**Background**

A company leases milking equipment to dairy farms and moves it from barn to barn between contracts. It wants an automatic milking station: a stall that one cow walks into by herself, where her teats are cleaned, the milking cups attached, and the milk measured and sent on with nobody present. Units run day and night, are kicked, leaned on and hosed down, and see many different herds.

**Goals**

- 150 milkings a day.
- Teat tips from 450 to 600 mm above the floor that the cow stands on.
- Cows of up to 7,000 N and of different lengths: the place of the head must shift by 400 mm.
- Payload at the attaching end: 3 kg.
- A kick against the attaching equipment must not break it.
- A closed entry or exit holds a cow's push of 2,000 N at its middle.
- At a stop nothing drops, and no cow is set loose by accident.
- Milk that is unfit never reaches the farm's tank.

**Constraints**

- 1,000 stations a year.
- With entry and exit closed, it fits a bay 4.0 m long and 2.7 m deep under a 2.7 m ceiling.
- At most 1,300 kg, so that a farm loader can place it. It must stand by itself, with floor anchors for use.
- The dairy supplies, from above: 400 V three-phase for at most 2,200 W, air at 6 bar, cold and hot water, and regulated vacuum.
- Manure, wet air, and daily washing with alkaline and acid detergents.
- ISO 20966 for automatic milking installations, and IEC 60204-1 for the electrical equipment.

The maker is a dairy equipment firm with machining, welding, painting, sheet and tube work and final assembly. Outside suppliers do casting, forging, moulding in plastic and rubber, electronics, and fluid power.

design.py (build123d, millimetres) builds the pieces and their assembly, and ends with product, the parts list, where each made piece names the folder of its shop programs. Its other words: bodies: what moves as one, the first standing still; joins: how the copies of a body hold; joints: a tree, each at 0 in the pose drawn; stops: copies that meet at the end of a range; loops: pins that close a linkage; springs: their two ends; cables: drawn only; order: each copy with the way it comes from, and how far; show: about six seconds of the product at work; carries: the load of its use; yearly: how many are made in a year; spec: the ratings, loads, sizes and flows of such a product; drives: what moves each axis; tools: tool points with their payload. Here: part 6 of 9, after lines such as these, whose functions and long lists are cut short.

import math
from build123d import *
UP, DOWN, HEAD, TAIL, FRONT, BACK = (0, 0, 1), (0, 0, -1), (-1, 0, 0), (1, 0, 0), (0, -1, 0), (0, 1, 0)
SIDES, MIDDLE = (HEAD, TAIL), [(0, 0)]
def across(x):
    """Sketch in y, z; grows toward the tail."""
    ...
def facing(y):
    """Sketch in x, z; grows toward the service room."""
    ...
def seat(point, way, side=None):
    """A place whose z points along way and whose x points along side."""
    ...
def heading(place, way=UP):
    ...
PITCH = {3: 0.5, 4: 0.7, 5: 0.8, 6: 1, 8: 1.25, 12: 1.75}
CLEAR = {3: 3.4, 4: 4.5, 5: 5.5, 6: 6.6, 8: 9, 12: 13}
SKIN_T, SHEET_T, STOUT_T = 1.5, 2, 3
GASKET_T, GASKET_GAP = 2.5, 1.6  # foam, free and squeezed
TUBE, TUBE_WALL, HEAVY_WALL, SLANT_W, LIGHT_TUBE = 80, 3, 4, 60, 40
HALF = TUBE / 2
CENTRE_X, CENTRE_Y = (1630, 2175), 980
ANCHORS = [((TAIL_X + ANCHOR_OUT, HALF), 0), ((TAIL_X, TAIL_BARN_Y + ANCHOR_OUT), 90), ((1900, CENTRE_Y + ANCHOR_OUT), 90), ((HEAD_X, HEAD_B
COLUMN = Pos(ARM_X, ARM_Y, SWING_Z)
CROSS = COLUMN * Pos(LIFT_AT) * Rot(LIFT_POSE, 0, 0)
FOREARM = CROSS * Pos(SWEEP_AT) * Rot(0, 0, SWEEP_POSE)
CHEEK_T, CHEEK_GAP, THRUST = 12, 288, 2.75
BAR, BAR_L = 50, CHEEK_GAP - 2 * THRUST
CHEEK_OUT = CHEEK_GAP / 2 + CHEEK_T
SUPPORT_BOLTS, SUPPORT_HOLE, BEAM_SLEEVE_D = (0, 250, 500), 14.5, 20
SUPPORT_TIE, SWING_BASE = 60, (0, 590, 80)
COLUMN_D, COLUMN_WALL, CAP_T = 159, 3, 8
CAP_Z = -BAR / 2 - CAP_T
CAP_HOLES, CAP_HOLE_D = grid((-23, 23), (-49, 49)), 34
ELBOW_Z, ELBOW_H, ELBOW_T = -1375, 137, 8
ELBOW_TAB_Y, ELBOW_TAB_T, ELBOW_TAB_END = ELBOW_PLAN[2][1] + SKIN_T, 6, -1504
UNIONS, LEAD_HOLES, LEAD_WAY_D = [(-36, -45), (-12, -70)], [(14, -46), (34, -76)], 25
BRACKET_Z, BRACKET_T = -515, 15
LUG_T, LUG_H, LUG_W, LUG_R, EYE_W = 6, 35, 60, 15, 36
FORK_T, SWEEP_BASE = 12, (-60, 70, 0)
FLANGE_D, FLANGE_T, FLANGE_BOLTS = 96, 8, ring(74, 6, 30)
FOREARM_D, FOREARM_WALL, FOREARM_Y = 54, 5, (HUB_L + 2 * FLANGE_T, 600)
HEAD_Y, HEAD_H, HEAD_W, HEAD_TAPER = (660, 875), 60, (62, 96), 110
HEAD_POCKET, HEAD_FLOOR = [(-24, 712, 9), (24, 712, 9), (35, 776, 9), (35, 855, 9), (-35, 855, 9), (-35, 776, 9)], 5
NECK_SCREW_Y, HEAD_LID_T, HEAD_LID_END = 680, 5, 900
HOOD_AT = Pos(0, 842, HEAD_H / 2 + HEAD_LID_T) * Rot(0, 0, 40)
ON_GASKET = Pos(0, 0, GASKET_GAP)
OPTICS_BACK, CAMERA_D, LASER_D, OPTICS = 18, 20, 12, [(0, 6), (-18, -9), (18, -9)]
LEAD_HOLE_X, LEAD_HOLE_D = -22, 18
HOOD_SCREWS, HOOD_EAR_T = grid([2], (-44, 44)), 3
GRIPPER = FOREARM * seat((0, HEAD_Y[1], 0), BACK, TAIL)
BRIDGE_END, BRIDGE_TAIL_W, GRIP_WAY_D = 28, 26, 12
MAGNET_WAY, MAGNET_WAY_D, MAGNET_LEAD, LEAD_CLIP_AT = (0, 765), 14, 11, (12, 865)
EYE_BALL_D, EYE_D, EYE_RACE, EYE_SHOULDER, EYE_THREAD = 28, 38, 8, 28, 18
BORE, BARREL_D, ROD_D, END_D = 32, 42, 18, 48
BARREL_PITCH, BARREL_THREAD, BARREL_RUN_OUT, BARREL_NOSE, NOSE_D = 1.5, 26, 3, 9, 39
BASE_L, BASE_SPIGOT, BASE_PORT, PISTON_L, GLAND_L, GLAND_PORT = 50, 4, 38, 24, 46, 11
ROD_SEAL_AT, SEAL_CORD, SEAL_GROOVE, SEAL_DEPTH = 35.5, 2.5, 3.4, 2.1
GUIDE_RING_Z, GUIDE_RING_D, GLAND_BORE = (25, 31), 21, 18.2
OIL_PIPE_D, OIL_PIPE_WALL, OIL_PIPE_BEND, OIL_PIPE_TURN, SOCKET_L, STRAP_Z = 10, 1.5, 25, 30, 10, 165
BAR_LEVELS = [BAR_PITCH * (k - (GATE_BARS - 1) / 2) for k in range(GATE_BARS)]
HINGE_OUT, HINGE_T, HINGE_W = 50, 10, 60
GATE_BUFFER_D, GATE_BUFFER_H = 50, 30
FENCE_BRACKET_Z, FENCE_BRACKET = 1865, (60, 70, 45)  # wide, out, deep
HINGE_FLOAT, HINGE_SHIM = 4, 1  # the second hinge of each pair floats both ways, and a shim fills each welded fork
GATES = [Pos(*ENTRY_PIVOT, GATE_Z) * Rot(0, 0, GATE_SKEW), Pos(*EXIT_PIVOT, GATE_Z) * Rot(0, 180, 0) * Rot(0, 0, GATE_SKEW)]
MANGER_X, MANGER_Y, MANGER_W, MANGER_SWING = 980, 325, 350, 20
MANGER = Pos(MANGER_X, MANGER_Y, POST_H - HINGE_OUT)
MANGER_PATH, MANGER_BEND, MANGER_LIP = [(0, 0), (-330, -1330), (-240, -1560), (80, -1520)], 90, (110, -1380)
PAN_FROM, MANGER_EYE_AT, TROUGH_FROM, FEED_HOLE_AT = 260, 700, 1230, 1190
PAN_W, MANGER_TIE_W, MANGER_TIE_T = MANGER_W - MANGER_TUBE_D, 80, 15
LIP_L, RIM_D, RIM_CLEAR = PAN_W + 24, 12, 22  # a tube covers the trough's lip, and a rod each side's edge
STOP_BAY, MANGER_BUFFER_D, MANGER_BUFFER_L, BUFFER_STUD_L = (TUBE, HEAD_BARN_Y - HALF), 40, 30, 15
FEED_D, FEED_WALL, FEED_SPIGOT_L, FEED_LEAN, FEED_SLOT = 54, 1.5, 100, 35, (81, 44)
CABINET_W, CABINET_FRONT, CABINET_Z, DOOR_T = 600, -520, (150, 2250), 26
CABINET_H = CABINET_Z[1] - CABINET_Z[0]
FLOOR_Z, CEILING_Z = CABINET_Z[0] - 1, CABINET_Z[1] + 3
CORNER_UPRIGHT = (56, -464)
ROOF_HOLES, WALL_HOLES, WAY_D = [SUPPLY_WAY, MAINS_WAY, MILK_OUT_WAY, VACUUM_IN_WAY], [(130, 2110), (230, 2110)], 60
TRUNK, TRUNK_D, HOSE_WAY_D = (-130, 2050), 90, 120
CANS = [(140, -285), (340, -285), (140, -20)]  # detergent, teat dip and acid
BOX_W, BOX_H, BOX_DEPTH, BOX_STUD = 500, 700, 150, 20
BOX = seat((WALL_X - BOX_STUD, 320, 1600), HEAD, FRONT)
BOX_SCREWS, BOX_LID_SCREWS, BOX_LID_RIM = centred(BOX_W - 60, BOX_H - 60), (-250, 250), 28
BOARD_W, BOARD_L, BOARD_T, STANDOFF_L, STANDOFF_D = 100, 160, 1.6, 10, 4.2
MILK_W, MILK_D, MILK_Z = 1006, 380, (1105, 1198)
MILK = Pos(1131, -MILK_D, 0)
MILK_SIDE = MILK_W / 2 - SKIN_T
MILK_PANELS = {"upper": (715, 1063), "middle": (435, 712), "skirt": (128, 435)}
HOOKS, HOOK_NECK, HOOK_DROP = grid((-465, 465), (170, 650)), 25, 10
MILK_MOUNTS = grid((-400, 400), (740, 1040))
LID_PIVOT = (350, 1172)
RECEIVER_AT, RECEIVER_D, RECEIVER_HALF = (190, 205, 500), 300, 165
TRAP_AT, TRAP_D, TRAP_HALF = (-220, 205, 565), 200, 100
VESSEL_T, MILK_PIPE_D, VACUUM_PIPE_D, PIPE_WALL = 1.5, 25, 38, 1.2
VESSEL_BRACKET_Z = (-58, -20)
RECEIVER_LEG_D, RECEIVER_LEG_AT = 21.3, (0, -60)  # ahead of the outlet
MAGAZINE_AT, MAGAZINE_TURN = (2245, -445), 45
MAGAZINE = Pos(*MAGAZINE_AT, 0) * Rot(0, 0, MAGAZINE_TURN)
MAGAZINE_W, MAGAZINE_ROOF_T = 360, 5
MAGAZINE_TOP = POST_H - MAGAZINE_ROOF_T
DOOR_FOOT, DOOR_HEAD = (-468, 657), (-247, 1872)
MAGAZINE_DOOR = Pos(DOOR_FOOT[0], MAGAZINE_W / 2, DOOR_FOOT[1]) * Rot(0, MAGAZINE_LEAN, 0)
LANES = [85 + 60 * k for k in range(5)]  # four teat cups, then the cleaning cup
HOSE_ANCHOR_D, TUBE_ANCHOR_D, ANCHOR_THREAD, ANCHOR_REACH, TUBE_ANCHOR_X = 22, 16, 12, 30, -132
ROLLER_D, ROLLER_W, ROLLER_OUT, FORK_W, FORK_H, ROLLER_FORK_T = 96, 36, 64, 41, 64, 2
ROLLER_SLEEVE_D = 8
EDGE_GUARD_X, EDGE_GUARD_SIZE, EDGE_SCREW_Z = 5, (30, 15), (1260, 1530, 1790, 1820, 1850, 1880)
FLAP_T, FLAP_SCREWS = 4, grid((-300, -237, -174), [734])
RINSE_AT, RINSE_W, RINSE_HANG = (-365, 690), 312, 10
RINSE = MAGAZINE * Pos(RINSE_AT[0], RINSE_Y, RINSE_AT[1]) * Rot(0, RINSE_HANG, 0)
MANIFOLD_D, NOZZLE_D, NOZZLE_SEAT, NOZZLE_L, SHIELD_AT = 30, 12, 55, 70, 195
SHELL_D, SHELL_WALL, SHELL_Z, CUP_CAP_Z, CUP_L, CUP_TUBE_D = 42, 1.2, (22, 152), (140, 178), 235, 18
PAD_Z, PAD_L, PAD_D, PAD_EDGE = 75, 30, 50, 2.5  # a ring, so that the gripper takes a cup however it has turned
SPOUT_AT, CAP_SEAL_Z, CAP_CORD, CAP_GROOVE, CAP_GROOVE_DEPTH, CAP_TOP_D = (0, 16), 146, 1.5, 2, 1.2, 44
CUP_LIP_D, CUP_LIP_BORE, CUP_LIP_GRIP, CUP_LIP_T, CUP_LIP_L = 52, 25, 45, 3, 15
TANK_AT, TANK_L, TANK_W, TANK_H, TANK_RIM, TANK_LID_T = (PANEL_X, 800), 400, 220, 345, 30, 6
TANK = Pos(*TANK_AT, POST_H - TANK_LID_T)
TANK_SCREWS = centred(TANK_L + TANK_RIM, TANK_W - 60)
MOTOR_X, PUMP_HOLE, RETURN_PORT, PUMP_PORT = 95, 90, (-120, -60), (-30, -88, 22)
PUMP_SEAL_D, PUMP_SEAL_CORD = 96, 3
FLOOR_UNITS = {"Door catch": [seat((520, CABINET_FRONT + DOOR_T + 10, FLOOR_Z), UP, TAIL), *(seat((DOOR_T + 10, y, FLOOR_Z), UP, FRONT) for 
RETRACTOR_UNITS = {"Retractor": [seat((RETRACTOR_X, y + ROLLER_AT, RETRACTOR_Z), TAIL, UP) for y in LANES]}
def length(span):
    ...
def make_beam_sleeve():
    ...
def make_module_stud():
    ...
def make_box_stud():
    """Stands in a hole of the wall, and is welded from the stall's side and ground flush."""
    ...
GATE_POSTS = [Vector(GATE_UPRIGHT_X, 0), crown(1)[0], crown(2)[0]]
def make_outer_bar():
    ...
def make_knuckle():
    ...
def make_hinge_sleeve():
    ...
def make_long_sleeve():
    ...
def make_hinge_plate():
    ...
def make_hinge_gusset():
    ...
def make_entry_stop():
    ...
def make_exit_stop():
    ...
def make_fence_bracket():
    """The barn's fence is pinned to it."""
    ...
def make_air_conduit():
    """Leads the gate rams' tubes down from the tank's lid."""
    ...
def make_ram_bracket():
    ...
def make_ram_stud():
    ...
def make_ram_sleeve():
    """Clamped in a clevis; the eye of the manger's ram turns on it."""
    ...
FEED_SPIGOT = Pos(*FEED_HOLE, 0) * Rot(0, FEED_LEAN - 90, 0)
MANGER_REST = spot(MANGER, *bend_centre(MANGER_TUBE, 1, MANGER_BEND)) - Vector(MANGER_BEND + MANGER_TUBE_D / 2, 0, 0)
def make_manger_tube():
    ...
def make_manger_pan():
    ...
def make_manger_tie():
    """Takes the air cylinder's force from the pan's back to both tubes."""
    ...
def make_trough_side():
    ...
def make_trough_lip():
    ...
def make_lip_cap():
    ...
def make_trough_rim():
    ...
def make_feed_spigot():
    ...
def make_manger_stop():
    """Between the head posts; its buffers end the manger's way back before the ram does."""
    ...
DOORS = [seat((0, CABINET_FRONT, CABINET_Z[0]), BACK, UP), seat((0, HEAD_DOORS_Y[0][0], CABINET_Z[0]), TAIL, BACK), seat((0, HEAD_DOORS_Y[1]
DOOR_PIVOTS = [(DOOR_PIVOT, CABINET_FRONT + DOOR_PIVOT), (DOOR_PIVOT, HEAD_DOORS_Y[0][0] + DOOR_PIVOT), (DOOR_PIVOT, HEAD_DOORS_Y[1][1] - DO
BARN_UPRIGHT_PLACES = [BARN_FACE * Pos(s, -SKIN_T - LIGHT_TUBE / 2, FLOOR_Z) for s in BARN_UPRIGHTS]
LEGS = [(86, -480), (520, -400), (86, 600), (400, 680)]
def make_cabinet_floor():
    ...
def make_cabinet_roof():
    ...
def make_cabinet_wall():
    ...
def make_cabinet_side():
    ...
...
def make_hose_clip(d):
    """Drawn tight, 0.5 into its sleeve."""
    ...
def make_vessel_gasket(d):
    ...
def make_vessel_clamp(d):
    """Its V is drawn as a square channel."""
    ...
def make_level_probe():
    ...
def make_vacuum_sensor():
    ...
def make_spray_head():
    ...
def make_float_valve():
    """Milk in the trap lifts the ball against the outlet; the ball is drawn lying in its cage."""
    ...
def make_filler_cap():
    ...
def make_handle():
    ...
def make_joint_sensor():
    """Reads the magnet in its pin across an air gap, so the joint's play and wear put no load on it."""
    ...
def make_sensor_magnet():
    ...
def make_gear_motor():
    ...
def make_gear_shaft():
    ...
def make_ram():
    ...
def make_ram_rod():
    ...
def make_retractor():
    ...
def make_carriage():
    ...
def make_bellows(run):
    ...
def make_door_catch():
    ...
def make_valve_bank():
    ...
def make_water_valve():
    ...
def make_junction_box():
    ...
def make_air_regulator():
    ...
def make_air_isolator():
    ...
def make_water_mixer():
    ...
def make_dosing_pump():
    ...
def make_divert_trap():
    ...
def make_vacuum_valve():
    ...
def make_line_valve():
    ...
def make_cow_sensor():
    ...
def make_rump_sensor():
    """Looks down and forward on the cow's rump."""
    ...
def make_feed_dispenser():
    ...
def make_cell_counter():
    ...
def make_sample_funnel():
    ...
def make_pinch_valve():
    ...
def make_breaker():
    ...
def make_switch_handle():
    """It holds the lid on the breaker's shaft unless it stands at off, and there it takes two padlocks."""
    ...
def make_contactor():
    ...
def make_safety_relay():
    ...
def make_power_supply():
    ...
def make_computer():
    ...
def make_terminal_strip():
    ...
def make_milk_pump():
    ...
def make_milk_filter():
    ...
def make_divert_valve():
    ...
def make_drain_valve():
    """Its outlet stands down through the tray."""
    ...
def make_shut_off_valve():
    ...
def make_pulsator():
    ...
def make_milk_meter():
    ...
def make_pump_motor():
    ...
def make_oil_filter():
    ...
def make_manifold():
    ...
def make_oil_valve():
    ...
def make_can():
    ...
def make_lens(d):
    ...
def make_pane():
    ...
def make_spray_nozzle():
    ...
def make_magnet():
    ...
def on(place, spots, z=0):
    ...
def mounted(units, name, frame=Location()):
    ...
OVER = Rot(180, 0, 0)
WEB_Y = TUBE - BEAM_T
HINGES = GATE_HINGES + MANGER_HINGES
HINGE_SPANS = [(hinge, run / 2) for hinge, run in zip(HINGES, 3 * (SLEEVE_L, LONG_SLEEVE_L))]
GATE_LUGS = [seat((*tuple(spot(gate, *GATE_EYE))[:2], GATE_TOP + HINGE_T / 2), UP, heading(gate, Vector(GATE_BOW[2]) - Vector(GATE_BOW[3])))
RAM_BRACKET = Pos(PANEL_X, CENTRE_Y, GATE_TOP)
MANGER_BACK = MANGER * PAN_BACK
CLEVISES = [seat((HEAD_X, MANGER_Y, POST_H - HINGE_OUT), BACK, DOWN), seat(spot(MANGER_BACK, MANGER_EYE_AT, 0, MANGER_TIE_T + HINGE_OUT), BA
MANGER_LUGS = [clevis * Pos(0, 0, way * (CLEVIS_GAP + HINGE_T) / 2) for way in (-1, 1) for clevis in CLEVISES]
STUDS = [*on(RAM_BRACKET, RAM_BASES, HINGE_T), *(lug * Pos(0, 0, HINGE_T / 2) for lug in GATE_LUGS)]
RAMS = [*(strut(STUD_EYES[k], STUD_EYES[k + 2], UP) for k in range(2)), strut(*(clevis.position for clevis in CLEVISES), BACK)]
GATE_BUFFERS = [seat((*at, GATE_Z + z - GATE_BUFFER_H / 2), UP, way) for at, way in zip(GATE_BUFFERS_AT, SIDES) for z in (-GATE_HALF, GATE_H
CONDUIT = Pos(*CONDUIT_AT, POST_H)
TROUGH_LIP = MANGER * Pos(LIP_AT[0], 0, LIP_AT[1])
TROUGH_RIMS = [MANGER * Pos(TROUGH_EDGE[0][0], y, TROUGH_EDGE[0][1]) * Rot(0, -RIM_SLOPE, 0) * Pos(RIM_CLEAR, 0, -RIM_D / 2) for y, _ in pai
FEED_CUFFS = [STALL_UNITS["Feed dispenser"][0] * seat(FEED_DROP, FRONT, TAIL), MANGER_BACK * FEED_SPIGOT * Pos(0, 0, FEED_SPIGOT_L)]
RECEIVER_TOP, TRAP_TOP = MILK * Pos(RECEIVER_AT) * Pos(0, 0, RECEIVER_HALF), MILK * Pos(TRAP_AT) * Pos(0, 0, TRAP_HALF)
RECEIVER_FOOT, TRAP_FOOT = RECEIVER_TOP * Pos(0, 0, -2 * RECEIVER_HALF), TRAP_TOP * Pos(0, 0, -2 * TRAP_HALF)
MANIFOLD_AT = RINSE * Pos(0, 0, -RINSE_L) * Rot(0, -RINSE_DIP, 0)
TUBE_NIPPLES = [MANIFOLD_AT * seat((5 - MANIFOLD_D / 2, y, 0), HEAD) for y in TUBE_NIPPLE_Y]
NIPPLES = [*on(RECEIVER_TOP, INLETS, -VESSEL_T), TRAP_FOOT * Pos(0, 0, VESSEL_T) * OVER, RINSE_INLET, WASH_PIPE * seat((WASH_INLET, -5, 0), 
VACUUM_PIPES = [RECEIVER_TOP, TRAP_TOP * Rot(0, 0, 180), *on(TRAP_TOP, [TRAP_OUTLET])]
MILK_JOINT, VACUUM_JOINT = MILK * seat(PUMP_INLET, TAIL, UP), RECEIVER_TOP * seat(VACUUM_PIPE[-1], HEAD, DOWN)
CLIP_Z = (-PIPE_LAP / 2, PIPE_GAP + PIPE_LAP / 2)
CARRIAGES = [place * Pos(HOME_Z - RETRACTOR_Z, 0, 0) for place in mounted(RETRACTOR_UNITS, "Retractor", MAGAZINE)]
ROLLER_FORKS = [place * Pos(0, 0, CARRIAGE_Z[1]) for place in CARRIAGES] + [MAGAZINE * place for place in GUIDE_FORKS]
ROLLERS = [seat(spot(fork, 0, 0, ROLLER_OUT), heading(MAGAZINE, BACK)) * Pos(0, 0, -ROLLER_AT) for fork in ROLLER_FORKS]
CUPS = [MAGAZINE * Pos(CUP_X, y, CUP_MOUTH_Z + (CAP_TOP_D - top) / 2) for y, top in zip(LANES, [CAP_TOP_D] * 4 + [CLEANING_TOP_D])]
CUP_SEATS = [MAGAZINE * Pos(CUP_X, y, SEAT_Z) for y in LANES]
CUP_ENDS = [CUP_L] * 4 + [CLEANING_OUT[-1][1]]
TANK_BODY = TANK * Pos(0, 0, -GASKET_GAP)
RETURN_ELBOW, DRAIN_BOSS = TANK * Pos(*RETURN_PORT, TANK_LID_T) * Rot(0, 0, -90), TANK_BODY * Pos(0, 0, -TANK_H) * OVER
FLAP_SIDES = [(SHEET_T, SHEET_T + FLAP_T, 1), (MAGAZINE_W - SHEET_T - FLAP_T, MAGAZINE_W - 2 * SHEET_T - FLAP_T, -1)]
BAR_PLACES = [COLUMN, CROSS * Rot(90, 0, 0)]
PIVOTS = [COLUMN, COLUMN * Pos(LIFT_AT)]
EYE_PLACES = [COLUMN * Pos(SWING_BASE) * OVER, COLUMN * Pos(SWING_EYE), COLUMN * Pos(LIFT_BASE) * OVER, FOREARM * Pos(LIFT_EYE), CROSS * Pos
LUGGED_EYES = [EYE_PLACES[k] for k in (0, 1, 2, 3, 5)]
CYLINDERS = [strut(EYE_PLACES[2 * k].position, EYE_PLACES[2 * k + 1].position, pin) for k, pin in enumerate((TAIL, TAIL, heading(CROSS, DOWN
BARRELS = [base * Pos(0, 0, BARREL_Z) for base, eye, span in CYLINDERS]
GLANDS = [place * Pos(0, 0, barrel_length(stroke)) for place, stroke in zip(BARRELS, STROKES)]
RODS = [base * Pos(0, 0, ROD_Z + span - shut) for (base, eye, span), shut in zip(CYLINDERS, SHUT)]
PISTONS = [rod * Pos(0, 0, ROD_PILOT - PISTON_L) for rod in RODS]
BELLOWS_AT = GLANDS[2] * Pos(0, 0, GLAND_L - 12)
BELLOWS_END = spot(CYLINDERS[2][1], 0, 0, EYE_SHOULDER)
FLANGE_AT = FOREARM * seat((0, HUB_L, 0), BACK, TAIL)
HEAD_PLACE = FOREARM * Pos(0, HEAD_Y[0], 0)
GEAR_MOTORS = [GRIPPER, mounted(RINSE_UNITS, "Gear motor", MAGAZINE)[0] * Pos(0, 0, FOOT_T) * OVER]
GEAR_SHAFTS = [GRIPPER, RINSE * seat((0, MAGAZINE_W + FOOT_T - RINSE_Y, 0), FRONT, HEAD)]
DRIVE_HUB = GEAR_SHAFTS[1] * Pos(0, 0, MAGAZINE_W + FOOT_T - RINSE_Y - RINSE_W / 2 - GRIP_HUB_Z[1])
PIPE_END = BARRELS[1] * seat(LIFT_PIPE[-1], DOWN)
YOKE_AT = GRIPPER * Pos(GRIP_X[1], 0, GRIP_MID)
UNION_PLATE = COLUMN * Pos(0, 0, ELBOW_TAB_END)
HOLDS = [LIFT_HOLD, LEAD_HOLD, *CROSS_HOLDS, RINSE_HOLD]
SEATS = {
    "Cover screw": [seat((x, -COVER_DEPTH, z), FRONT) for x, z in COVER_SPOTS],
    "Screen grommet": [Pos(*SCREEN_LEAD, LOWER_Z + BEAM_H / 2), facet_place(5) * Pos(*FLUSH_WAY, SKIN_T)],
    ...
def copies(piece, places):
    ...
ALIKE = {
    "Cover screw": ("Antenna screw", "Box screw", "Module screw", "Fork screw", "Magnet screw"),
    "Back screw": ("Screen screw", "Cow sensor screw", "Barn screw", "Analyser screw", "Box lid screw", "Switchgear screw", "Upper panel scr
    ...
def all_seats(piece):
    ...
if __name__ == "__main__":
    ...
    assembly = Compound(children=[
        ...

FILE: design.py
        *copies(make_outer_bar(), [gate * seat(GATE_POSTS[1] + Vector(0, 0, z), GATE_POSTS[2] - GATE_POSTS[1], UP) for gate in GATES for z in BAR_LEVELS]),  # Outer bar
        *copies(make_knuckle(), HINGES),  # Knuckle
        *copies(make_bush(), SEATS["Hinge bush"]),  # Hinge bush
        *copies(make_hinge_sleeve(), SEATS["Hinge sleeve"]),  # Hinge sleeve
        *copies(make_long_sleeve(), SEATS["Long sleeve"]),  # Long sleeve
        *copies(make_washer(13, 19, HINGE_SHIM), [hinge * Pos(0, 0, end) for hinge, end in HINGE_SPANS]),  # Hinge shim
        *copies(make_hinge_plate(), [hinge * Pos(0, 0, z) for hinge, end in HINGE_SPANS for z in (end + HINGE_SHIM + HINGE_T / 2, -end - HINGE_T / 2)] + [MANGER_LUGS[0], *GATE_LUGS, *MANGER_LUGS[1:]]),  # Hinge plate
        *copies(make_hinge_gusset(), [hinge * Pos(-HINGE_OUT, 0, end + HINGE_SHIM + HINGE_T) for hinge, end in HINGE_SPANS[:4]]),  # Hinge gusset
        *copies(make_hex_bolt(12, 120), all_seats("Hinge bolt")),  # Hinge bolt
        *copies(make_lock_nut(12), all_seats("Hinge nut")),  # Hinge nut
        *copies(make_entry_stop(), GATE_BUFFERS[:2]),  # Entry stop
        *copies(make_exit_stop(), GATE_BUFFERS[2:]),  # Exit stop
        *copies(make_washer(CLEAR[12], GATE_BUFFER_D, GATE_BUFFER_H), GATE_BUFFERS),  # Gate buffer
        *copies(make_hex_bolt(12, 60), SEATS["Buffer bolt"]),  # Buffer bolt
        *copies(make_fence_bracket(), [Pos(x, CENTRE_Y + HALF, FENCE_BRACKET_Z) for x in CENTRE_X]),  # Fence bracket
        CONDUIT * make_air_conduit(),  # Air conduit-1
        RAM_BRACKET * make_ram_bracket(),  # Ram bracket-1
        *copies(make_ram_stud(), STUDS),  # Ram stud
        *copies(make_washer(8.4, 24, 2), SEATS["Ram washer"]),  # Ram washer
        *copies(make_hex_bolt(8, 16), SEATS["Ram screw"]),  # Ram screw
        *copies(make_ram(), [base for base, eye, span in RAMS]),  # Ram
        *copies(make_ram_rod(), [eye for base, eye, span in RAMS]),  # Ram rod
        *copies(make_ram_sleeve(), CLEVISES),  # Ram sleeve
        *copies(make_hex_bolt(12, 55), SEATS["Clevis bolt"]),  # Clevis bolt
        Pos(MANGER_REST.X - MANGER_BUFFER_L - LIGHT_TUBE / 2, STOP_BAY[0], MANGER_REST.Z) * make_manger_stop(),  # Manger stop-1
        *copies(make_manger_buffer(), SEATS["Manger buffer"]),  # Manger buffer
        *copies(make_manger_tube(), [MANGER * Pos(0, way * MANGER_W / 2, 0) for way in (-1, 1)]),  # Manger tube
        *copies(make_tube_plug(), SEATS["Tube plug"]),  # Tube plug
        MANGER * make_manger_pan(),  # Manger pan-1
        MANGER_BACK * Pos(MANGER_EYE_AT, 0, 0) * make_manger_tie(),  # Manger tie-1
        *copies(make_trough_side(), [MANGER * Pos(MANGER_PATH[2][0], y, MANGER_PATH[2][1]) for y in (SHEET_T - PAN_W / 2, PAN_W / 2)]),  # Trough side
        TROUGH_LIP * make_trough_lip(),  # Trough lip-1
        *copies(make_lip_cap(), [TROUGH_LIP * seat(Vector(way) * LIP_L / 2, way) for way in (FRONT, BACK)]),  # Lip cap
        *copies(make_trough_rim(), TROUGH_RIMS),  # Trough rim
        MANGER_BACK * FEED_SPIGOT * make_feed_spigot(),  # Feed spigot-1
        *copies(make_pipe_sleeve(FEED_D), SEATS["Feed cuff"]),  # Feed cuff
        *copies(make_hose_clip(FEED_D), [cuff * Pos(0, 0, CLIP_Z[0]) for cuff in FEED_CUFFS]),  # Feed clip
        *copies(make_feed_dispenser(), SEATS["Feed dispenser"]),  # Feed dispenser
        *copies(make_cow_sensor(), SEATS["Cow sensor"]),  # Cow sensor
        *copies(make_rump_sensor(), SEATS["Rump sensor"]),  # Rump sensor
        # tall cabinet
        Location() * make_cabinet_floor(),  # Cabinet floor-1
        Pos(0, 0, CEILING_Z) * make_cabinet_roof(),  # Cabinet roof-1
        Location() * make_cabinet_wall(),  # Cabinet wall-1
        *copies(make_clinch_nut(5), all_seats("Wall nut")),  # Wall nut
        *copies(make_clinch_nut(6), all_seats("Door nut")),  # Door nut
        *copies(make_grommet(WAY_D, STOUT_T), SEATS["Plate grommet"]),  # Plate grommet
        *copies(make_grommet(WAY_D), SEATS["Wall grommet"]),  # Wall grommet
        *copies(make_grommet(TRUNK_D), SEATS["Trunk grommet"]),  # Trunk grommet
        *copies(make_grommet(HOSE_WAY_D), SEATS["Hose grommet"]),  # Hose grommet
        Location() * make_cabinet_side(),  # Cabinet side-1
        *copies(make_cabinet_upright(), [Pos(*CORNER_UPRIGHT, FLOOR_Z), *BARN_UPRIGHT_PLACES]),  # Cabinet upright
        *copies(make_cabinet_leg(), on(Location(), LEGS)),  # Cabinet leg
        Location() * make_barn_panel(),  # Barn panel-1
        DOORS[0] * make_service_door(),  # Service door-1
        DOORS[1] * make_wide_door(),  # Wide door-1
        DOORS[2] * make_narrow_door(),  # Narrow door-1
        *copies(make_service_door_end(), [DOORS[0] * Location(across(x)) for x in (0, CABINET_H - SKIN_T)]),  # Service door end
        *copies(make_wide_door_end(), [DOORS[1] * Location(facing(y)) for y in (SKIN_T, CABINET_H)]),  # Wide door end
        *copies(make_narrow_door_end(), [DOORS[2] * Location(across(x)) for x in (0, CABINET_H - SKIN_T)]),  # Narrow door end
        *copies(make_door_strike(), [place * Pos(0, -10, 1 + SKIN_T) for place in FLOOR_UNITS["Door catch"]]),  # Door strike
        DOORS[1] * make_hatch(),  # Hatch-1
        *copies(make_button_screw(5, 12), SEATS["Hatch screw"]),  # Hatch screw
        *copies(make_lock_nut(5), all_seats("Hatch nut")),  # Hatch nut
        *copies(make_button_screw(6, 16), SEATS["Door pivot"]),  # Door pivot
        *copies(make_washer(6.2, 14, 1), on(Location(), DOOR_PIVOTS, FLOOR_Z)),  # Door washer
        *copies(make_washer(6.2, 14, 2), on(Location(), DOOR_PIVOTS, CABINET_Z[1])),  # Door shim
        *copies(make_door_catch(), SEATS["Door catch"]),  # Door catch
        *copies(make_cap_screw(5, 10), all_seats("Catch screw")),  # Catch screw
        *copies(make_handle(), SEATS["Handle"]),  # Handle
        *copies(make_button_screw(6, 12), SEATS["Handle screw"]),  # Handle screw
        Location() * make_analyser_panel(),  # Analyser panel-1
        *copies(make_cell_counter(), SEATS["Cell counter"]),  # Cell counter
        *copies(make_sample_funnel(), SEATS["Sample funnel"]),  # Sample funnel
        *copies(make_pinch_valve(), SEATS["Pinch valve"]),  # Pinch valve
        *copies(make_line_valve(), SEATS["Line valve"]),  # Line valve
        *copies(make_air_regulator(), SEATS["Purge regulator"]),  # Purge regulator
        *copies(make_valve_bank(), SEATS["Valve bank"]),  # Valve bank
        *copies(make_air_regulator(), SEATS["Air regulator"]),  # Air regulator
        *copies(make_air_isolator(), SEATS["Air isolator"]),  # Air isolator
        *copies(make_water_mixer(), SEATS["Water mixer"]),  # Water mixer
        *copies(make_dosing_pump(), SEATS["Dosing pump"]),  # Dosing pump
        *copies(make_water_valve(), SEATS["Water valve"]),  # Water valve
        *copies(make_vacuum_valve(), SEATS["Vacuum valve"]),  # Vacuum valve
        *copies(make_divert_trap(), SEATS["Divert trap"]),  # Divert trap
        *copies(make_cap_screw(5, 8), all_seats("Wall screw")),  # Wall screw
        *copies(make_can(), on(Location(), CANS, FLOOR_Z)),  # Detergent can
        *copies(make_box_stud(), on(BOX, BOX_SCREWS, -BOX_STUD - SHEET_T)),  # Box stud
        BOX * make_electrical_box(),  # Electrical box-1
        BOX * make_box_lid(),  # Box lid-1
        BOX * Pos(0, 0, BOX_LID_Z - SKIN_T - GASKET_T) * make_box_gasket(),  # Box gasket-1
        *copies(make_switch_handle(), SEATS["Switch handle"]),  # Switch handle
        *copies(make_cable_gland(32, 25), SEATS["Cable gland"]),  # Cable gland
        *copies(make_washer(32, 41, 6), SEATS["Cable gland nut"]),  # Cable gland nut
        *copies(make_cable_gland(20, 12), SEATS["Mains gland"]),  # Mains gland
        *copies(make_washer(20, 27, 6), SEATS["Gland nut"]),  # Gland nut
        *copies(make_cap_screw(6, 12), SEATS["Earth screw"]),  # Earth screw
        *copies(make_lock_nut(6), SEATS["Earth nut"]),  # Earth nut
        *copies(make_breaker(), SEATS["Breaker"]),  # Breaker
        *copies(make_contactor(), SEATS["Contactor"]),  # Contactor
        *copies(make_safety_relay(), SEATS["Safety relay"]),  # Safety relay
        *copies(make_power_supply(), SEATS["Power supply"]),  # Power supply
        *copies(make_computer(), SEATS["Computer"]),  # Computer
        *copies(make_terminal_strip(), SEATS["Terminal strip"]),  # Terminal strip
        *copies(make_washer(3, STANDOFF_D, STANDOFF_L), SEATS["Standoff"]),  # Standoff
        *copies(make_bus_board(), SEATS["Bus board"]),  # Bus board
        *copies(make_button_screw(3, 6), SEATS["Board screw"]),  # Board screw
        # oil tank and valves
        TANK * make_tank_lid(),  # Tank lid-1
        TANK * Pos(0, 0, -GASKET_T) * make_tank_gasket(),  # Tank gasket-1
        *copies(make_washer(6.4, 12, GASKET_GAP), on(TANK_BODY, TANK_SCREWS)),  # Tank washer
        *copies(make_filler_cap(), SEATS["Filler cap"]),  # Filler cap
        TANK_BODY * make_tank_wrap(),  # Tank wrap-1
        *copies(make_tank_end(), [TANK_BODY * Pos(0, y, 0) for y in (SHEET_T - TANK_W / 2, TANK_W / 2)]),  # Tank end
        DRAIN_BOSS * make_drain_boss(),  # Drain boss-1
        *copies(make_drain_plug(), SEATS["Drain plug"]),  # Drain plug
        *copies(make_return_elbow(), SEATS["Return elbow"]),  # Return elbow
        *copies(make_cap_screw(6, 10), SEATS["Tank screw"]),  # Tank screw
        *copies(make_pump_motor(), SEATS["Pump motor"]),  # Pump motor
        TANK * Pos(MOTOR_X, 0, TANK_LID_T + 0.4 * PUMP_SEAL_CORD) * make_o_ring(PUMP_SEAL_D, PUMP_SEAL_CORD),  # Pump seal-1
        *copies(make_oil_filter(), SEATS["Oil filter"]),  # Oil filter
        *copies(make_cap_screw(5, 12), all_seats("Motor screw")),  # Motor screw
        *copies(make_manifold(), SEATS["Manifold"]),  # Manifold
        *copies(make_junction_box(), SEATS["Junction box"]),  # Junction box
        *copies(make_oil_valve(), SEATS["Oil valve"]),  # Oil valve
        *copies(make_cap_screw(5, 55), SEATS["Valve screw"]),  # Valve screw
        *copies(make_hose_union(), SEATS["Hose union"]),  # Hose union
        # milk module
        MILK * make_milk_head_side(),  # Milk head side-1
        MILK * make_milk_tail_side(),  # Milk tail side-1
        MILK * make_milk_back(),  # Milk back-1
        MILK * make_milk_tray(),  # Milk tray-1
        MILK * make_meter_rail(),  # Meter rail-1
        MILK * make_skirt(),  # Skirt-1
        MILK * Pos(0, 0, MILK_PANELS["skirt"][1]) * make_skirt_band(),  # Skirt band-1
        MILK * make_middle_panel(),  # Middle panel-1
        MILK * make_upper_panel(),  # Upper panel-1
        *copies(make_panel_hook(), [MILK * Pos(x, SKIN_T, z) for x, z in HOOKS]),  # Panel hook
        MILK * make_milk_lid(),  # Milk lid-1
        *copies(make_lid_end(), [MILK * Pos(x, 0, 0) for x in (-MILK_SIDE - 1 - SKIN_T, MILK_SIDE + 1)]),  # Lid end
        *copies(make_button_screw(5, 12), SEATS["Lid pivot"]),  # Lid pivot
        *copies(make_lock_nut(5), [MILK * seat((way[0] * MILK_INSIDE, *LID_PIVOT), -Vector(way)) for way in SIDES]),  # Lid nut
        *copies(make_module_stud(), [MILK * seat((x, MILK_D + WEB_Y, z), FRONT) for x, z in MILK_MOUNTS]),  # Module stud
        RECEIVER_FOOT * make_receiver_bowl(),  # Receiver bowl-1
        RECEIVER_TOP * OVER * make_receiver_top(),  # Receiver top-1
        TRAP_FOOT * make_trap_bowl(),  # Trap bowl-1
        TRAP_TOP * OVER * make_trap_top(),  # Trap top-1
        *copies(make_receiver_bracket(), [MILK * Pos(RECEIVER_AT) * Pos(0, 0, z) for z in VESSEL_BRACKET_Z]),  # Receiver bracket
        RECEIVER_FOOT * Pos(*RECEIVER_LEG_AT, -RECEIVER_LEG_L) * make_receiver_leg(),  # Receiver leg-1
        *copies(make_trap_bracket(), [MILK * Pos(TRAP_AT) * Pos(0, 0, z) for z in VESSEL_BRACKET_Z]),  # Trap bracket
        *copies(make_nipple(), NIPPLES),  # Nipple
        RECEIVER_FOOT * make_milk_pipe(),  # Milk pipe-1
        *copies(make_vacuum_pipe(), VACUUM_PIPES),  # Vacuum pipe
        MILK * Pos(RECEIVER_AT) * make_vessel_gasket(RECEIVER_D),  # Receiver gasket-1
        MILK * Pos(RECEIVER_AT) * make_vessel_clamp(RECEIVER_D),  # Receiver clamp-1
        MILK * Pos(TRAP_AT) * make_vessel_gasket(TRAP_D),  # Trap gasket-1
        MILK * Pos(TRAP_AT) * make_vessel_clamp(TRAP_D),  # Trap clamp-1
        *copies(make_level_probe(), SEATS["Level probe"]),  # Level probe
        *copies(make_vacuum_sensor(), SEATS["Vacuum sensor"]),  # Vacuum sensor
        *copies(make_spray_head(), SEATS["Spray head"]),  # Spray head
        VACUUM_PIPES[2] * Pos(0, 0, -VESSEL_T) * make_float_valve(),  # Float valve-1
        MILK_JOINT * make_pipe_sleeve(MILK_PIPE_D),  # Milk sleeve-1
        *copies(make_hose_clip(MILK_PIPE_D), [MILK_JOINT * Pos(0, 0, z) for z in CLIP_Z]),  # Milk clip
        VACUUM_JOINT * make_pipe_sleeve(VACUUM_PIPE_D),  # Vacuum sleeve-1
        *copies(make_hose_clip(VACUUM_PIPE_D), [VACUUM_JOINT * Pos(0, 0, z) for z in CLIP_Z]),  # Vacuum clip
        *copies(make_milk_pump(), SEATS["Milk pump"]),  # Milk pump
        *copies(make_divert_valve(), SEATS["Divert valve"]),  # Divert valve
        *copies(make_drain_valve(), SEATS["Drain valve"]),  # Drain valve
        *copies(make_shut_off_valve(), SEATS["Shut-off valve"]),  # Shut-off valve
        *copies(make_pulsator(), SEATS["Pulsator"]),  # Pulsator
        *copies(make_milk_filter(), SEATS["Milk filter"]),  # Milk filter
        *copies(make_tapping_screw(9.5), all_seats("Back screw")),  # Back screw
        *copies(make_milk_meter(), SEATS["Milk meter"]),  # Milk meter
        # magazine
        MAGAZINE * make_near_wall(),  # Near wall-1
        MAGAZINE * make_pivot_ear(),  # Pivot ear-1
        MAGAZINE * Pos(EDGE_GUARD_X, SHEET_T, 0) * make_edge_guard(),  # Edge guard-1
        *copies(make_tapping_screw(16), SEATS["Edge screw"]),  # Edge screw
        MAGAZINE * Pos(0, MAGAZINE_W - SHEET_T, 0) * make_far_wall(),  # Far wall-1
        MAGAZINE * Pos(DOOR_HEAD[0], 0, DOOR_HEAD[1] + 5) * make_magazine_header(),  # Magazine header-1
        MAGAZINE * make_retractor_plate(),  # Retractor plate-1
        Pos(*MAGAZINE_AT, MAGAZINE_TOP) * make_magazine_roof(),  # Magazine roof-1
        *copies(make_hex_bolt(8, 20), SEATS["Magazine bolt"]),  # Magazine bolt
        MAGAZINE * MAGAZINE_DOOR * make_magazine_door(),  # Magazine door-1
        MAGAZINE * make_seat_plate(),  # Seat plate-1
        MAGAZINE * make_guide_plate(),  # Guide plate-1
        *copies(make_cup_seat(), CUP_SEATS),  # Cup seat
        *copies(make_button_screw(4, 10), all_seats("Seat screw")),  # Seat screw
        *copies(make_retractor(), mounted(RETRACTOR_UNITS, "Retractor", MAGAZINE)),  # Retractor
        *copies(make_carriage(), CARRIAGES),  # Carriage

        *copies(make_bulkhead(HOSE_ANCHOR_D, 10, 27), SEATS["Hose anchor"]),  # Hose anchor
        *copies(make_washer(HOSE_ANCHOR_D, 29, 6), SEATS["Hose anchor nut"]),  # Hose anchor nut
        *copies(make_bulkhead(TUBE_ANCHOR_D, 6, 19), SEATS["Tube anchor"]),  # Tube anchor
        *copies(make_washer(TUBE_ANCHOR_D, 22, 5), SEATS["Tube anchor nut"]),  # Tube anchor nut
        *copies(make_roller_fork(), ROLLER_FORKS),  # Roller fork
        *copies(make_hose_keeper(), ROLLER_FORKS),  # Hose keeper
        *copies(make_hose_roller(), ROLLERS),  # Hose roller
        *copies(make_washer(6.2, ROLLER_SLEEVE_D, FORK_W - 2 * ROLLER_FORK_T), SEATS["Roller sleeve"]),  # Roller sleeve
        *copies(make_button_screw(6, 45), SEATS["Roller axle"]),  # Roller axle
        *copies(make_splash_flap(), [MAGAZINE * Pos(0, y, 0) for y, strip_y, way in FLAP_SIDES]),  # Splash flap
        *copies(make_flap_strip(), [MAGAZINE * Pos(FLAP_SCREWS[1][0], strip_y, FLAP_SCREWS[1][1]) for y, strip_y, way in FLAP_SIDES]),  # Flap strip
        *copies(make_button_screw(5, 16), SEATS["Flap screw"]),  # Flap screw
        RINSE * make_rinse_frame(),  # Rinse frame-1
        RINSE * Pos(0, 0, -SHIELD_AT) * make_rinse_shield(),  # Rinse shield-1
        MANIFOLD_AT * make_rinse_manifold(),  # Rinse manifold-1
        MANIFOLD_AT * seat((0, MANIFOLD_WALL_Y, 0), BACK) * make_manifold_wall(),  # Manifold wall-1
        MANIFOLD_AT * make_short_manifold(),  # Short manifold-1
        *copies(make_tube_nipple(), TUBE_NIPPLES),  # Tube nipple
        *copies(make_rinse_nozzle(), SEATS["Rinse nozzle"]),  # Rinse nozzle
        MAGAZINE * seat((RINSE_AT[0], SHEET_T, RINSE_AT[1]), BACK) * make_rinse_pivot(),  # Rinse pivot-1
        *copies(make_hex_bolt(8, 16), SEATS["Rinse pivot screw"]),  # Rinse pivot screw
        *copies(make_cup_shell(), CUPS[:4]),  # Cup shell
        *copies(make_cup_pad(), [cup * Pos(0, 0, PAD_Z) for cup in CUPS]),  # Cup pad
        *copies(make_liner(), CUPS[:4]),  # Liner
        *copies(make_cup_cap(), CUPS[:4]),  # Cup cap
        *copies(make_o_ring(SHELL_D - 0.5, CAP_CORD), [cup * Pos(0, 0, CAP_SEAL_Z) for cup in CUPS[:4]]),  # Cap seal
        *copies(make_tail_piece(), [cup * Pos(0, 0, end) for cup, end in zip(CUPS, CUP_ENDS)]),  # Tail piece
        *copies(make_spout(), SEATS["Spout"]),  # Spout
        *copies(make_water_spout(), SEATS["Water spout"]),  # Water spout
        CUPS[4] * make_cleaning_cup(),  # Cleaning cup-1
        CUPS[4] * make_swirl_sleeve(),  # Swirl sleeve-1
        CUPS[4] * Pos(0, 0, CUP_LIP_L - CUP_LIP_T) * OVER * make_cup_lip(),  # Cup lip-1
        # arm
        *copies(make_support_cheek(), [COLUMN * Pos(x, 0, 0) for x in (-CHEEK_OUT, CHEEK_GAP / 2)]),  # Support cheek
        COLUMN * Pos(SWING_BASE) * Pos(0, 0, LUG_H + SUPPORT_TIE / 2) * make_support_tie(),  # Support tie-1
        COLUMN * make_valve_shelf(),  # Valve shelf-1
        *copies(make_beam_sleeve(), SEATS["Beam sleeve"]),  # Beam sleeve
        *copies(make_slotted_shim(), [COLUMN * seat((way[0] * CHEEK_OUT, y, SUPPORT_BOLT_Z), way, UP) for way in SIDES for y in SUPPORT_BOLTS]),  # Support shim
        *copies(make_bush(), SEATS["Pivot bush"]),  # Pivot bush
        *copies(make_pivot_bar(), BAR_PLACES),  # Pivot bar
        *copies(make_stub_pin(), SEATS["Stub pin"]),  # Stub pin
        *copies(make_sweep_pin(), SEATS["Sweep pin"]),  # Sweep pin
        *copies(make_cap_screw(6, 30), SEATS["Pin screw"]),  # Pin screw
        *copies(make_joint_sensor(), SEATS["Joint sensor"]),  # Joint sensor
        *copies(make_sensor_magnet(), SEATS["Sensor magnet"]),  # Sensor magnet
        COLUMN * Pos(0, 0, CAP_Z) * make_column_cap(),  # Column cap-1
        *copies(make_hose_bracket(), HOLDS),  # Hose bracket
        *copies(make_grommet(CAP_HOLE_D, CAP_T), SEATS["Cap grommet"]),  # Cap grommet
        COLUMN * Pos(0, 0, ELBOW_Z) * make_column(),  # Column-1
        COLUMN * Pos(0, 0, BRACKET_Z + BRACKET_T / 2) * make_column_doubler(),  # Column doubler-1
        COLUMN * Pos(0, 0, BRACKET_Z) * make_cylinder_bracket(),  # Cylinder bracket-1
        *copies(make_eye_lug(), [eye * Pos(x, 0, 0) for eye in LUGGED_EYES for x in (-EYE_W / 2 - LUG_T, EYE_W / 2)]),  # Eye lug
        COLUMN * Pos(0, 0, ELBOW_Z) * make_elbow_plate(),  # Elbow plate-1
        *copies(make_elbow_cheek(), [PIVOTS[1] * Pos(x, 0, 0) for x in (-CHEEK_OUT, CHEEK_GAP / 2)]),  # Elbow cheek
        COLUMN * Pos(0, ELBOW_TAB_Y, ELBOW_Z) * make_elbow_tab(),  # Elbow tab-1
        UNION_PLATE * make_union_plate(),  # Union plate-1
        *copies(make_grommet(LEAD_WAY_D, ELBOW_T), SEATS["Elbow grommet"]),  # Elbow grommet
        COLUMN * Pos(0, 0, ELBOW_Z) * make_elbow_cover(),  # Elbow cover-1
        *copies(make_button_screw(5, 8), SEATS["Elbow screw"]),  # Elbow screw
        *copies(make_sweep_fork(), [CROSS * Pos(0, 0, z) for z in (-BAR / 2 - FORK_T, BAR / 2)]),  # Sweep fork
        FOREARM * make_forearm_hub(),  # Forearm hub-1
        FLANGE_AT * make_hub_flange(),  # Hub flange-1
        FLANGE_AT * Pos(0, 0, FLANGE_T) * make_tube_flange(),  # Tube flange-1
        *copies(make_cap_screw(8, 16), SEATS["Flange screw"]),  # Flange screw
        FOREARM * Pos(0, FOREARM_Y[0], 0) * make_forearm(),  # Forearm-1
        *copies(make_lead_bush(), SEATS["Lead bush"]),  # Lead bush
        FOREARM * seat((0, FOREARM_Y[1], 0), BACK, TAIL) * make_neck(),  # Neck-1
        HEAD_PLACE * make_head(),  # Head-1
        *copies(make_button_screw(6, 20), SEATS["Neck screw"]),  # Neck screw
        HEAD_PLACE * Pos(0, 0, HEAD_H / 2) * make_head_lid(),  # Head lid-1
        *copies(make_grommet(LEAD_HOLE_D, HEAD_LID_T), SEATS["Lead grommet"]),  # Lead grommet
        *copies(make_button_screw(4, 12), all_seats("Head screw")),  # Head screw
        *copies(make_set_screw(4, 20), SEATS["Guide stud"]),  # Guide stud
        *copies(make_hose_guide(), SEATS["Hose guide"]),  # Hose guide
        *copies(make_spray_nozzle(), SEATS["Spray nozzle"]),  # Spray nozzle
        FOREARM * HOOD_AT * make_optics_bracket(),  # Optics bracket-1
        *copies(make_lens(CAMERA_D), SEATS["Camera"]),  # Camera
        *copies(make_lens(LASER_D), SEATS["Laser"]),  # Laser
        FOREARM * HOOD_AT * make_hood_gasket(),  # Hood gasket-1
        *copies(make_washer(4.3, 8, GASKET_GAP), on(FOREARM * HOOD_AT, HOOD_SCREWS)),  # Hood spacer
        FOREARM * HOOD_AT * ON_GASKET * make_camera_hood(),  # Camera hood-1
        *copies(make_pane(), SEATS["Pane"]),  # Pane
        *copies(make_gear_motor(), GEAR_MOTORS),  # Gear motor
        *copies(make_gear_shaft(), GEAR_SHAFTS),  # Gear shaft
        GRIPPER * make_wrist_housing(),  # Wrist housing-1
        *copies(make_wrist_bush(), SEATS["Wrist bush"]),  # Wrist bush
        *copies(make_cap_screw(5, 40), SEATS["Wrist screw"]),  # Wrist screw
        *copies(make_wrist_keeper(), SEATS["Wrist keeper"]),  # Wrist keeper
        *copies(make_grommet(MAGNET_WAY_D, HEAD_FLOOR), SEATS["Head grommet"]),  # Head grommet
        *copies(make_lead_clip(), SEATS["Lead clip"]),  # Lead clip
        *copies(make_cap_screw(5, 16), SEATS["Gripper drive screw"]),  # Gripper drive screw
        DRIVE_HUB * make_drive_hub(),  # Drive hub-1
        GRIPPER * make_wrist_hub(),  # Wrist hub-1
        *copies(make_set_screw(6, 10), SEATS["Hub screw"]),  # Hub screw
        GRIPPER * make_gripper_bracket(),  # Gripper bracket-1
        GRIPPER * make_gripper_bridge(),  # Gripper bridge-1
        *copies(make_grommet(GRIP_WAY_D, STOUT_T), SEATS["Gripper grommet"]),  # Gripper grommet
        YOKE_AT * make_gripper_end(),  # Gripper end-1
        YOKE_AT * make_yoke(),  # Yoke-1
        YOKE_AT * seat((0, 0, 0), TAIL, BACK) * make_magnet(),  # Magnet-1
        # hydraulic cylinders
        *copies(make_cylinder_base(), [base * Pos(0, 0, EYE_SHOULDER) for base, eye, span in CYLINDERS]),  # Cylinder base
        *copies(make_long_barrel(), BARRELS[:2]),  # Long barrel
        BARRELS[2] * make_short_barrel(),  # Short barrel-1
        BARRELS[2] * Pos(0, 0, 10) * make_barrel_guard(),  # Barrel guard-1
        *copies(make_gland(), GLANDS),  # Gland
        *copies(make_o_ring(ROD_D), [gland * Pos(0, 0, ROD_SEAL_AT) for gland in GLANDS]),  # Rod seal
        *copies(make_o_ring(NOSE_D - 0.5), [gland * Pos(0, 0, BARREL_SEAL_AT) for gland in GLANDS]),  # Barrel seal
        *copies(make_wiper(), GLANDS),  # Wiper
        *copies(make_washer(ROD_D + 0.04, GUIDE_RING_D, length(GUIDE_RING_Z) - 0.2), [gland * Pos(0, 0, GUIDE_RING_Z[0] + 0.1) for gland in GLANDS]),  # Guide ring
        *copies(make_port_elbow(), SEATS["Port elbow"]),  # Port elbow
        BARRELS[1] * make_lift_pipe(),  # Lift pipe-1
        PIPE_END * make_hose_end(),  # Hose end-1
        BARRELS[1] * Pos(0, 0, STRAP_Z) * Rot(0, 0, OIL_PIPE_TURN) * make_pipe_strap(),  # Pipe strap-1
        RODS[0] * make_swing_rod(),  # Swing rod-1
        RODS[1] * make_lift_rod(),  # Lift rod-1
        RODS[2] * make_sweep_rod(),  # Sweep rod-1
        *copies(make_piston(), PISTONS),  # Piston
        *copies(make_o_ring(27.5), [piston * Pos(0, 0, PISTON_L / 2) for piston in PISTONS]),  # Piston seal
        *copies(make_washer(12.7, 19, BONDED_SEAL_T), [piston * seat((0, 0, PISTON_POCKET), DOWN) for piston in PISTONS]),  # Piston washer
        *copies(make_cap_screw(12, 25), [piston * seat((0, 0, PISTON_POCKET - BONDED_SEAL_T), DOWN) for piston in PISTONS]),  # Piston screw
        *copies(make_eye(), [end for base, eye, span in CYLINDERS for end in (base, eye)]),  # Eye
        *copies(make_eye_ball(), EYE_PLACES),  # Eye ball
        *copies(make_hex_bolt(12, 65), SEATS["Eye bolt"]),  # Eye bolt
        *copies(make_hex_bolt(12, 90), SEATS["Fork bolt"]),  # Fork bolt
        *copies(make_eye_spacer(), [EYE_PLACES[4] * seat(Vector(way) * EYE_W / 2, way) for way in SIDES]),  # Eye spacer
        BELLOWS_AT * make_bellows((BELLOWS_END - BELLOWS_AT.position).length),  # Bellows-1
    ])


# ---------------------------------------------------------------- the product

STAINLESS = ("stainless steel 304", "stainless steel")
POLISHED = ("stainless steel 304", "polished stainless steel")
MAGNETIC_STAINLESS = ("stainless steel 430", "stainless steel")
CHROMED = ("hardened shaft steel", "chrome")
BLUE_STEEL = ("stainless steel 304", "#1253ad paint")
BLUE_MAGNETIC = (MAGNETIC_STAINLESS[0], BLUE_STEEL[1])
ANODISED = ("aluminium 6061-T6", "aluminium")
BRONZE = ("phosphor bronze", "bronze")
RUBBER = ("rubber NR", "black rubber")
LINER_RUBBER = ("rubber NBR", "black rubber")
BLACK_HDPE = ("HDPE", "black plastic")
BLACK_ACETAL = ("acetal (POM)", "black plastic")
FOAM = ("foam", "black rubber")  # closed-cell NBR, self-adhesive
BLACK_ASA = ("ASA", "black plastic")
CLEAR_PLASTIC = ("PPSU", "clear")
BOARD = ("FR4", "green plastic")


def made(folder, stuff, **more):
    return {"folder": folder, "material": stuff[0], "finish": stuff[1], **more}


def standard(name):
    return {"bought": name, "finish": "stainless steel"}


def clinched(name):
    """The kind that is sold for stainless sheet, and is harder than it."""
    return {**standard(name), "material": "hardened stainless steel 420"}


def bought(name, finish, grams, **more):
    return {"bought": name, "finish": finish, "grams": grams, **more}


def tapped_holes(spots, d, z0, z1, pitch=None):
    return [{"male": False, "d": d, "pitch": pitch or PITCH[d], "from": [u, v, z0], "to": [u, v, z1]} for u, v in spots]


def stem(d, run, pitch, start=0):
    return [{"male": True, "d": d, "pitch": pitch, "from": [0, 0, start], "to": [0, 0, start - run]}]


def barrel_thread(stroke):
    return stem(BARREL_D, BARREL_THREAD + BARREL_RUN_OUT - BARREL_NOSE, BARREL_PITCH, barrel_length(stroke) - BARREL_NOSE)


BUTTON_THREAD = stem(22, 14, 1.5)


def xyz(point):
    return [round(v, 4) for v in point]


def one(name, k):
    """The copy at the kth seat of that name."""
    for piece, further in ALIKE.items():
        if name in further:
            return f"{piece}-{k + sum(len(SEATS[earlier]) for earlier in (piece, *further[:further.index(name)]))}"
    return f"{name}-{k}"


def each(name, first, last):
    return [one(name, k) for k in range(first, last + 1)]


def joined(how, host, *others):
    return [[other, host, how] for other in others]


def welded(host, *others):
    return joined("weld", host, *others)


def paired(how, these, those):
    return [[a, b, how] for a, b in zip(these, those)]


def put(way, *names, travel=400):
    """One step for each copy, all from the same side."""
    return [{"put": [name], "from": xyz(way), "travel": travel} for name in names]


def led(name, *moves):
    """A copy or group that leaves its place by several straight moves."""
    return [{"put": [name], "path": [xyz(move) for move in moves]}]


def opened(name):
    """A split ring or a band is sprung open to go on."""
    return [{"put": [name], "in_place": "opened"}]


def driven(*names, only=None, travel=60, singly=False):
    """Screws, pins and bushes go in along their own axis; those that point the same way share a step."""
    steps = []
    for name in names:
        sides = {}
        for k, place in enumerate(SEATS[name], 1):
            if only is None or k in only:
                sides.setdefault((*xyz(heading(place)), k * singly), []).append(one(name, k))
        steps += [{"put": found, "from": list(side[:3]), "travel": travel} for side, found in sides.items()]
    return steps


def group(name, *steps):
    return [{"group": name, "steps": [step for run in steps for step in run]}]


def with_nuts(sheet, way, *nuts, only=None):
    """A sheet takes its clinch nuts on the press, before it is welded in."""
    return group(sheet, put(UP, f"{sheet}-1"), driven(*nuts, only=only, travel=10)) + put(way, f"@{sheet}")


def hinge(name, base, body, at, axis, span, **more):
    return {"name": name, "type": "hinge", "on": base, "moves": body, "at": xyz(at), "axis": xyz(axis), **({"range": list(span)} if span else {}), **more}


def slide(name, base, body, at, axis, span):
    return {"name": name, "type": "slide", "on": base, "moves": body, "at": xyz(at), "axis": xyz(axis), "range": [round(v, 2) for v in span]}


def from_pose(span, pose):
    return [v - pose for v in span]


def drive(joint, case, output, rated, peak, speed, **more):
    return {"joint": joint, "by": [case, output], "rated": rated, "peak": peak, "speed": speed, **more}


AXES = ("swing", "lift", "sweep")
AIR_AXES = ("entry", "exit", "manger")
AIR_BODIES = ("entry gate", "exit gate", "manger")
CYLINDER_ENDS = (("frame", "column"), ("column", "forearm"), ("cross bar", "forearm"))
BARREL_NAMES, ROD_NAMES = ("Long barrel-1", "Long barrel-2", "Short barrel-1"), ("Swing rod-1", "Lift rod-1", "Sweep rod-1")
MAGAZINE_OUT, MAGAZINE_NEAR, MAGAZINE_FAR, MAGAZINE_IN = (heading(MAGAZINE, way) for way in (HEAD, FRONT, BACK, TAIL))
ALONG_ARM, ARM_UP, ARM_SIDE = (heading(FOREARM, way) for way in (BACK, UP, TAIL))
CUP_DROP = 550
CUP_BODIES = ("cup 1", "cup 2", "cup 3", "cup 4", "cleaning cup")


def gate_steps(k):
    """Gate k (0: entry, 1: exit) is welded in a fixture, then takes its bushes and sleeves."""
    rise, out = heading(GATES[k]), heading(GATES[k], TAIL)
    rails = [step for n in (2 * k + 1, 2 * k + 2) for step in group(f"gate rail {n}", put(rise, f"Gate rail-{n}"), put(-out, f"Rail cap-{n}", f"Hinge stub-{n}"), put(heading(GATES[k], BACK), f"Gate bow-{n}"))]
    return rails + group(
        AIR_BODIES[k],
        put(rise, f"@gate rail {2 * k + 1}", f"Gate upright-{k + 1}", *each("Corner upright", 2 * k + 1, 2 * k + 2)),
        put(rise, *each("Inner bar", 5 * k + 1, 5 * k + 5), *each("Outer bar", 5 * k + 1, 5 * k + 5), f"@gate rail {2 * k + 2}", travel=1300),
        put(-out, *each("Knuckle", 2 * k + 1, 2 * k + 2)),
        put(UP, f"Hinge plate-{14 + k}", f"Ram stud-{3 + k}"),
        driven("Hinge bush", only=range(4 * k + 1, 4 * k + 5)),
        driven("Hinge sleeve", "Long sleeve", only=[k + 1], travel=100),
    )


def cylinder_steps(k):
    """Cylinder k is built on the bench: the rod with its piston goes into the barrel, and the gland closes it."""
    out, n = heading(CYLINDERS[k][0]), k + 1
    rod = group(f"{AXES[k]} piston", put(out, ROD_NAMES[k]), put(-out, f"Piston-{n}", f"Piston washer-{n}", f"Piston screw-{n}", f"Piston seal-{n}", travel=60))
    gland = group(f"{AXES[k]} gland", put(out, f"Gland-{n}"), put(-out, f"Rod seal-{n}", travel=80), opened(f"Guide ring-{n}"), put(-out, f"Barrel seal-{n}", travel=80), put(out, f"Wiper-{n}", travel=20))
    guard = put(heading(CYLINDERS[k][0], HEAD), "Barrel guard-1") if k == 2 else []
    boot = put(out, "Bellows-1") if k == 2 else []
    pipe = led("Lift pipe-1", out * -(SOCKET_L + 2), heading(BARRELS[k], (*PIPE_STANDS, 0)) * 2) + put(-out, "Hose end-1", travel=40) + opened("Pipe strap-1") if k == 1 else []
    return rod + gland + group(
        f"{AXES[k]} cylinder",
        put(out, f"Cylinder base-{n}", BARREL_NAMES[k]), guard,
        put(out, f"@{AXES[k]} piston", f"@{AXES[k]} gland", travel=700), boot,
        [{"put": [f"Eye-{2 * k + i}", f"Eye ball-{2 * k + i}"], "from": xyz(way), "travel": 60} for i, way in ((1, -out), (2, out))],
        driven("Port elbow", only=(2 * k + 1, 2 * k + 2)), pipe,
    )


def cup_steps(k):
    """The liner is pulled through until its ring catches behind the cap: its tension holds the cup together."""
    cap = group(f"cap {k}", put(UP, f"Cup cap-{k}"), put(DOWN, f"Cap seal-{k}", travel=20), driven("Spout", only=[k], travel=20))
    return cap + group(f"cup {k}", put(UP, f"Cup shell-{k}", f"Cup pad-{k}"), put(DOWN, f"Liner-{k}"), put(UP, f"@cap {k}", f"Tail piece-{k}"))


def roller_steps(k):
    """A carriage's fork, roller and axle go in before the next fork stands in the axle's way; a guide comes in whole, over its plate."""
    out = heading(ROLLER_FORKS[k - 1])
    fork = group(f"fork {k}", put(UP, f"Roller fork-{k}"), driven("Axle nut", only=[k]), put(out, f"Hose keeper-{k}", travel=40))
    roller = group(f"roller {k}", put(UP, f"Hose roller-{k}"), driven("Roller sleeve", only=[k]))
    fitted = put(DOWN, f"@roller {k}", travel=100) + driven("Roller axle", only=[k], travel=50)
    if k <= len(LANES):
        return fork + roller + put(out, f"@fork {k}", travel=80) + driven("Fork screw", only=(2 * k - 1, 2 * k)) + fitted
    guide = group(f"guide {k}", put(UP, f"@fork {k}"), fitted)
    return fork + roller + guide + led(f"@guide {k}", out * 34, (0, 0, 130), -out * 300) + driven("Guide screw", only=(2 * k - 11, 2 * k - 10))


def together(way, *names, travel=400):
    """The parts of one bought unit."""
    return [{"put": list(names), "from": xyz(way), "travel": travel}]


ORDER = [
    # the frame is welded in a jig
    *put(UP, "Mid post-1", "Head sill-1", "Tail sill-1", "Post-1", "Post-2", "Head cross-1", "Tail cross-1", "Post-3", "Post-4", *each("Centre cross", 1, 2), "Post-5", "Post-6"),
    *group("wash pipe", put(UP, "Wash pipe-1"), put(TAIL, "Pipe cap-1"), put(FRONT, "Nipple-7")),
    *put(HEAD, "Sill cap-1"), *put(TAIL, "Sill cap-2"), *put(UP, "Centre tie-1", "Head slant-1", "Tail slant-1", *each("Anchor plate", 1, len(ANCHORS)), "@wash pipe"),
    *group("deck", put(UP, "Deck-1"), put(DOWN, "Drain pan-1", *each("Long rib", 1, 7), *each("Middle rib", 1, 8), *each("Short rib", 1, 3))),
    *put(UP, "@deck", "Kick rail-1", "Side wall-1", travel=2300),
    *put(FRONT, *each("Head channel", 1, 2), *each("Tail channel", 1, 2), "Gusset-1", "Head rail-1", "Tail rail-1", "Upper wall-1", *each("Cover stud", 1, 16), *each("Module stud", 1, 4), "Screen bracket-1", "Sponge bracket-1", "Sponge stub-1"),
    *put(BACK, "Antenna plate-1", "Panel rail-1", *each("Panel bar", 1, 5), "Ram bracket-1"),
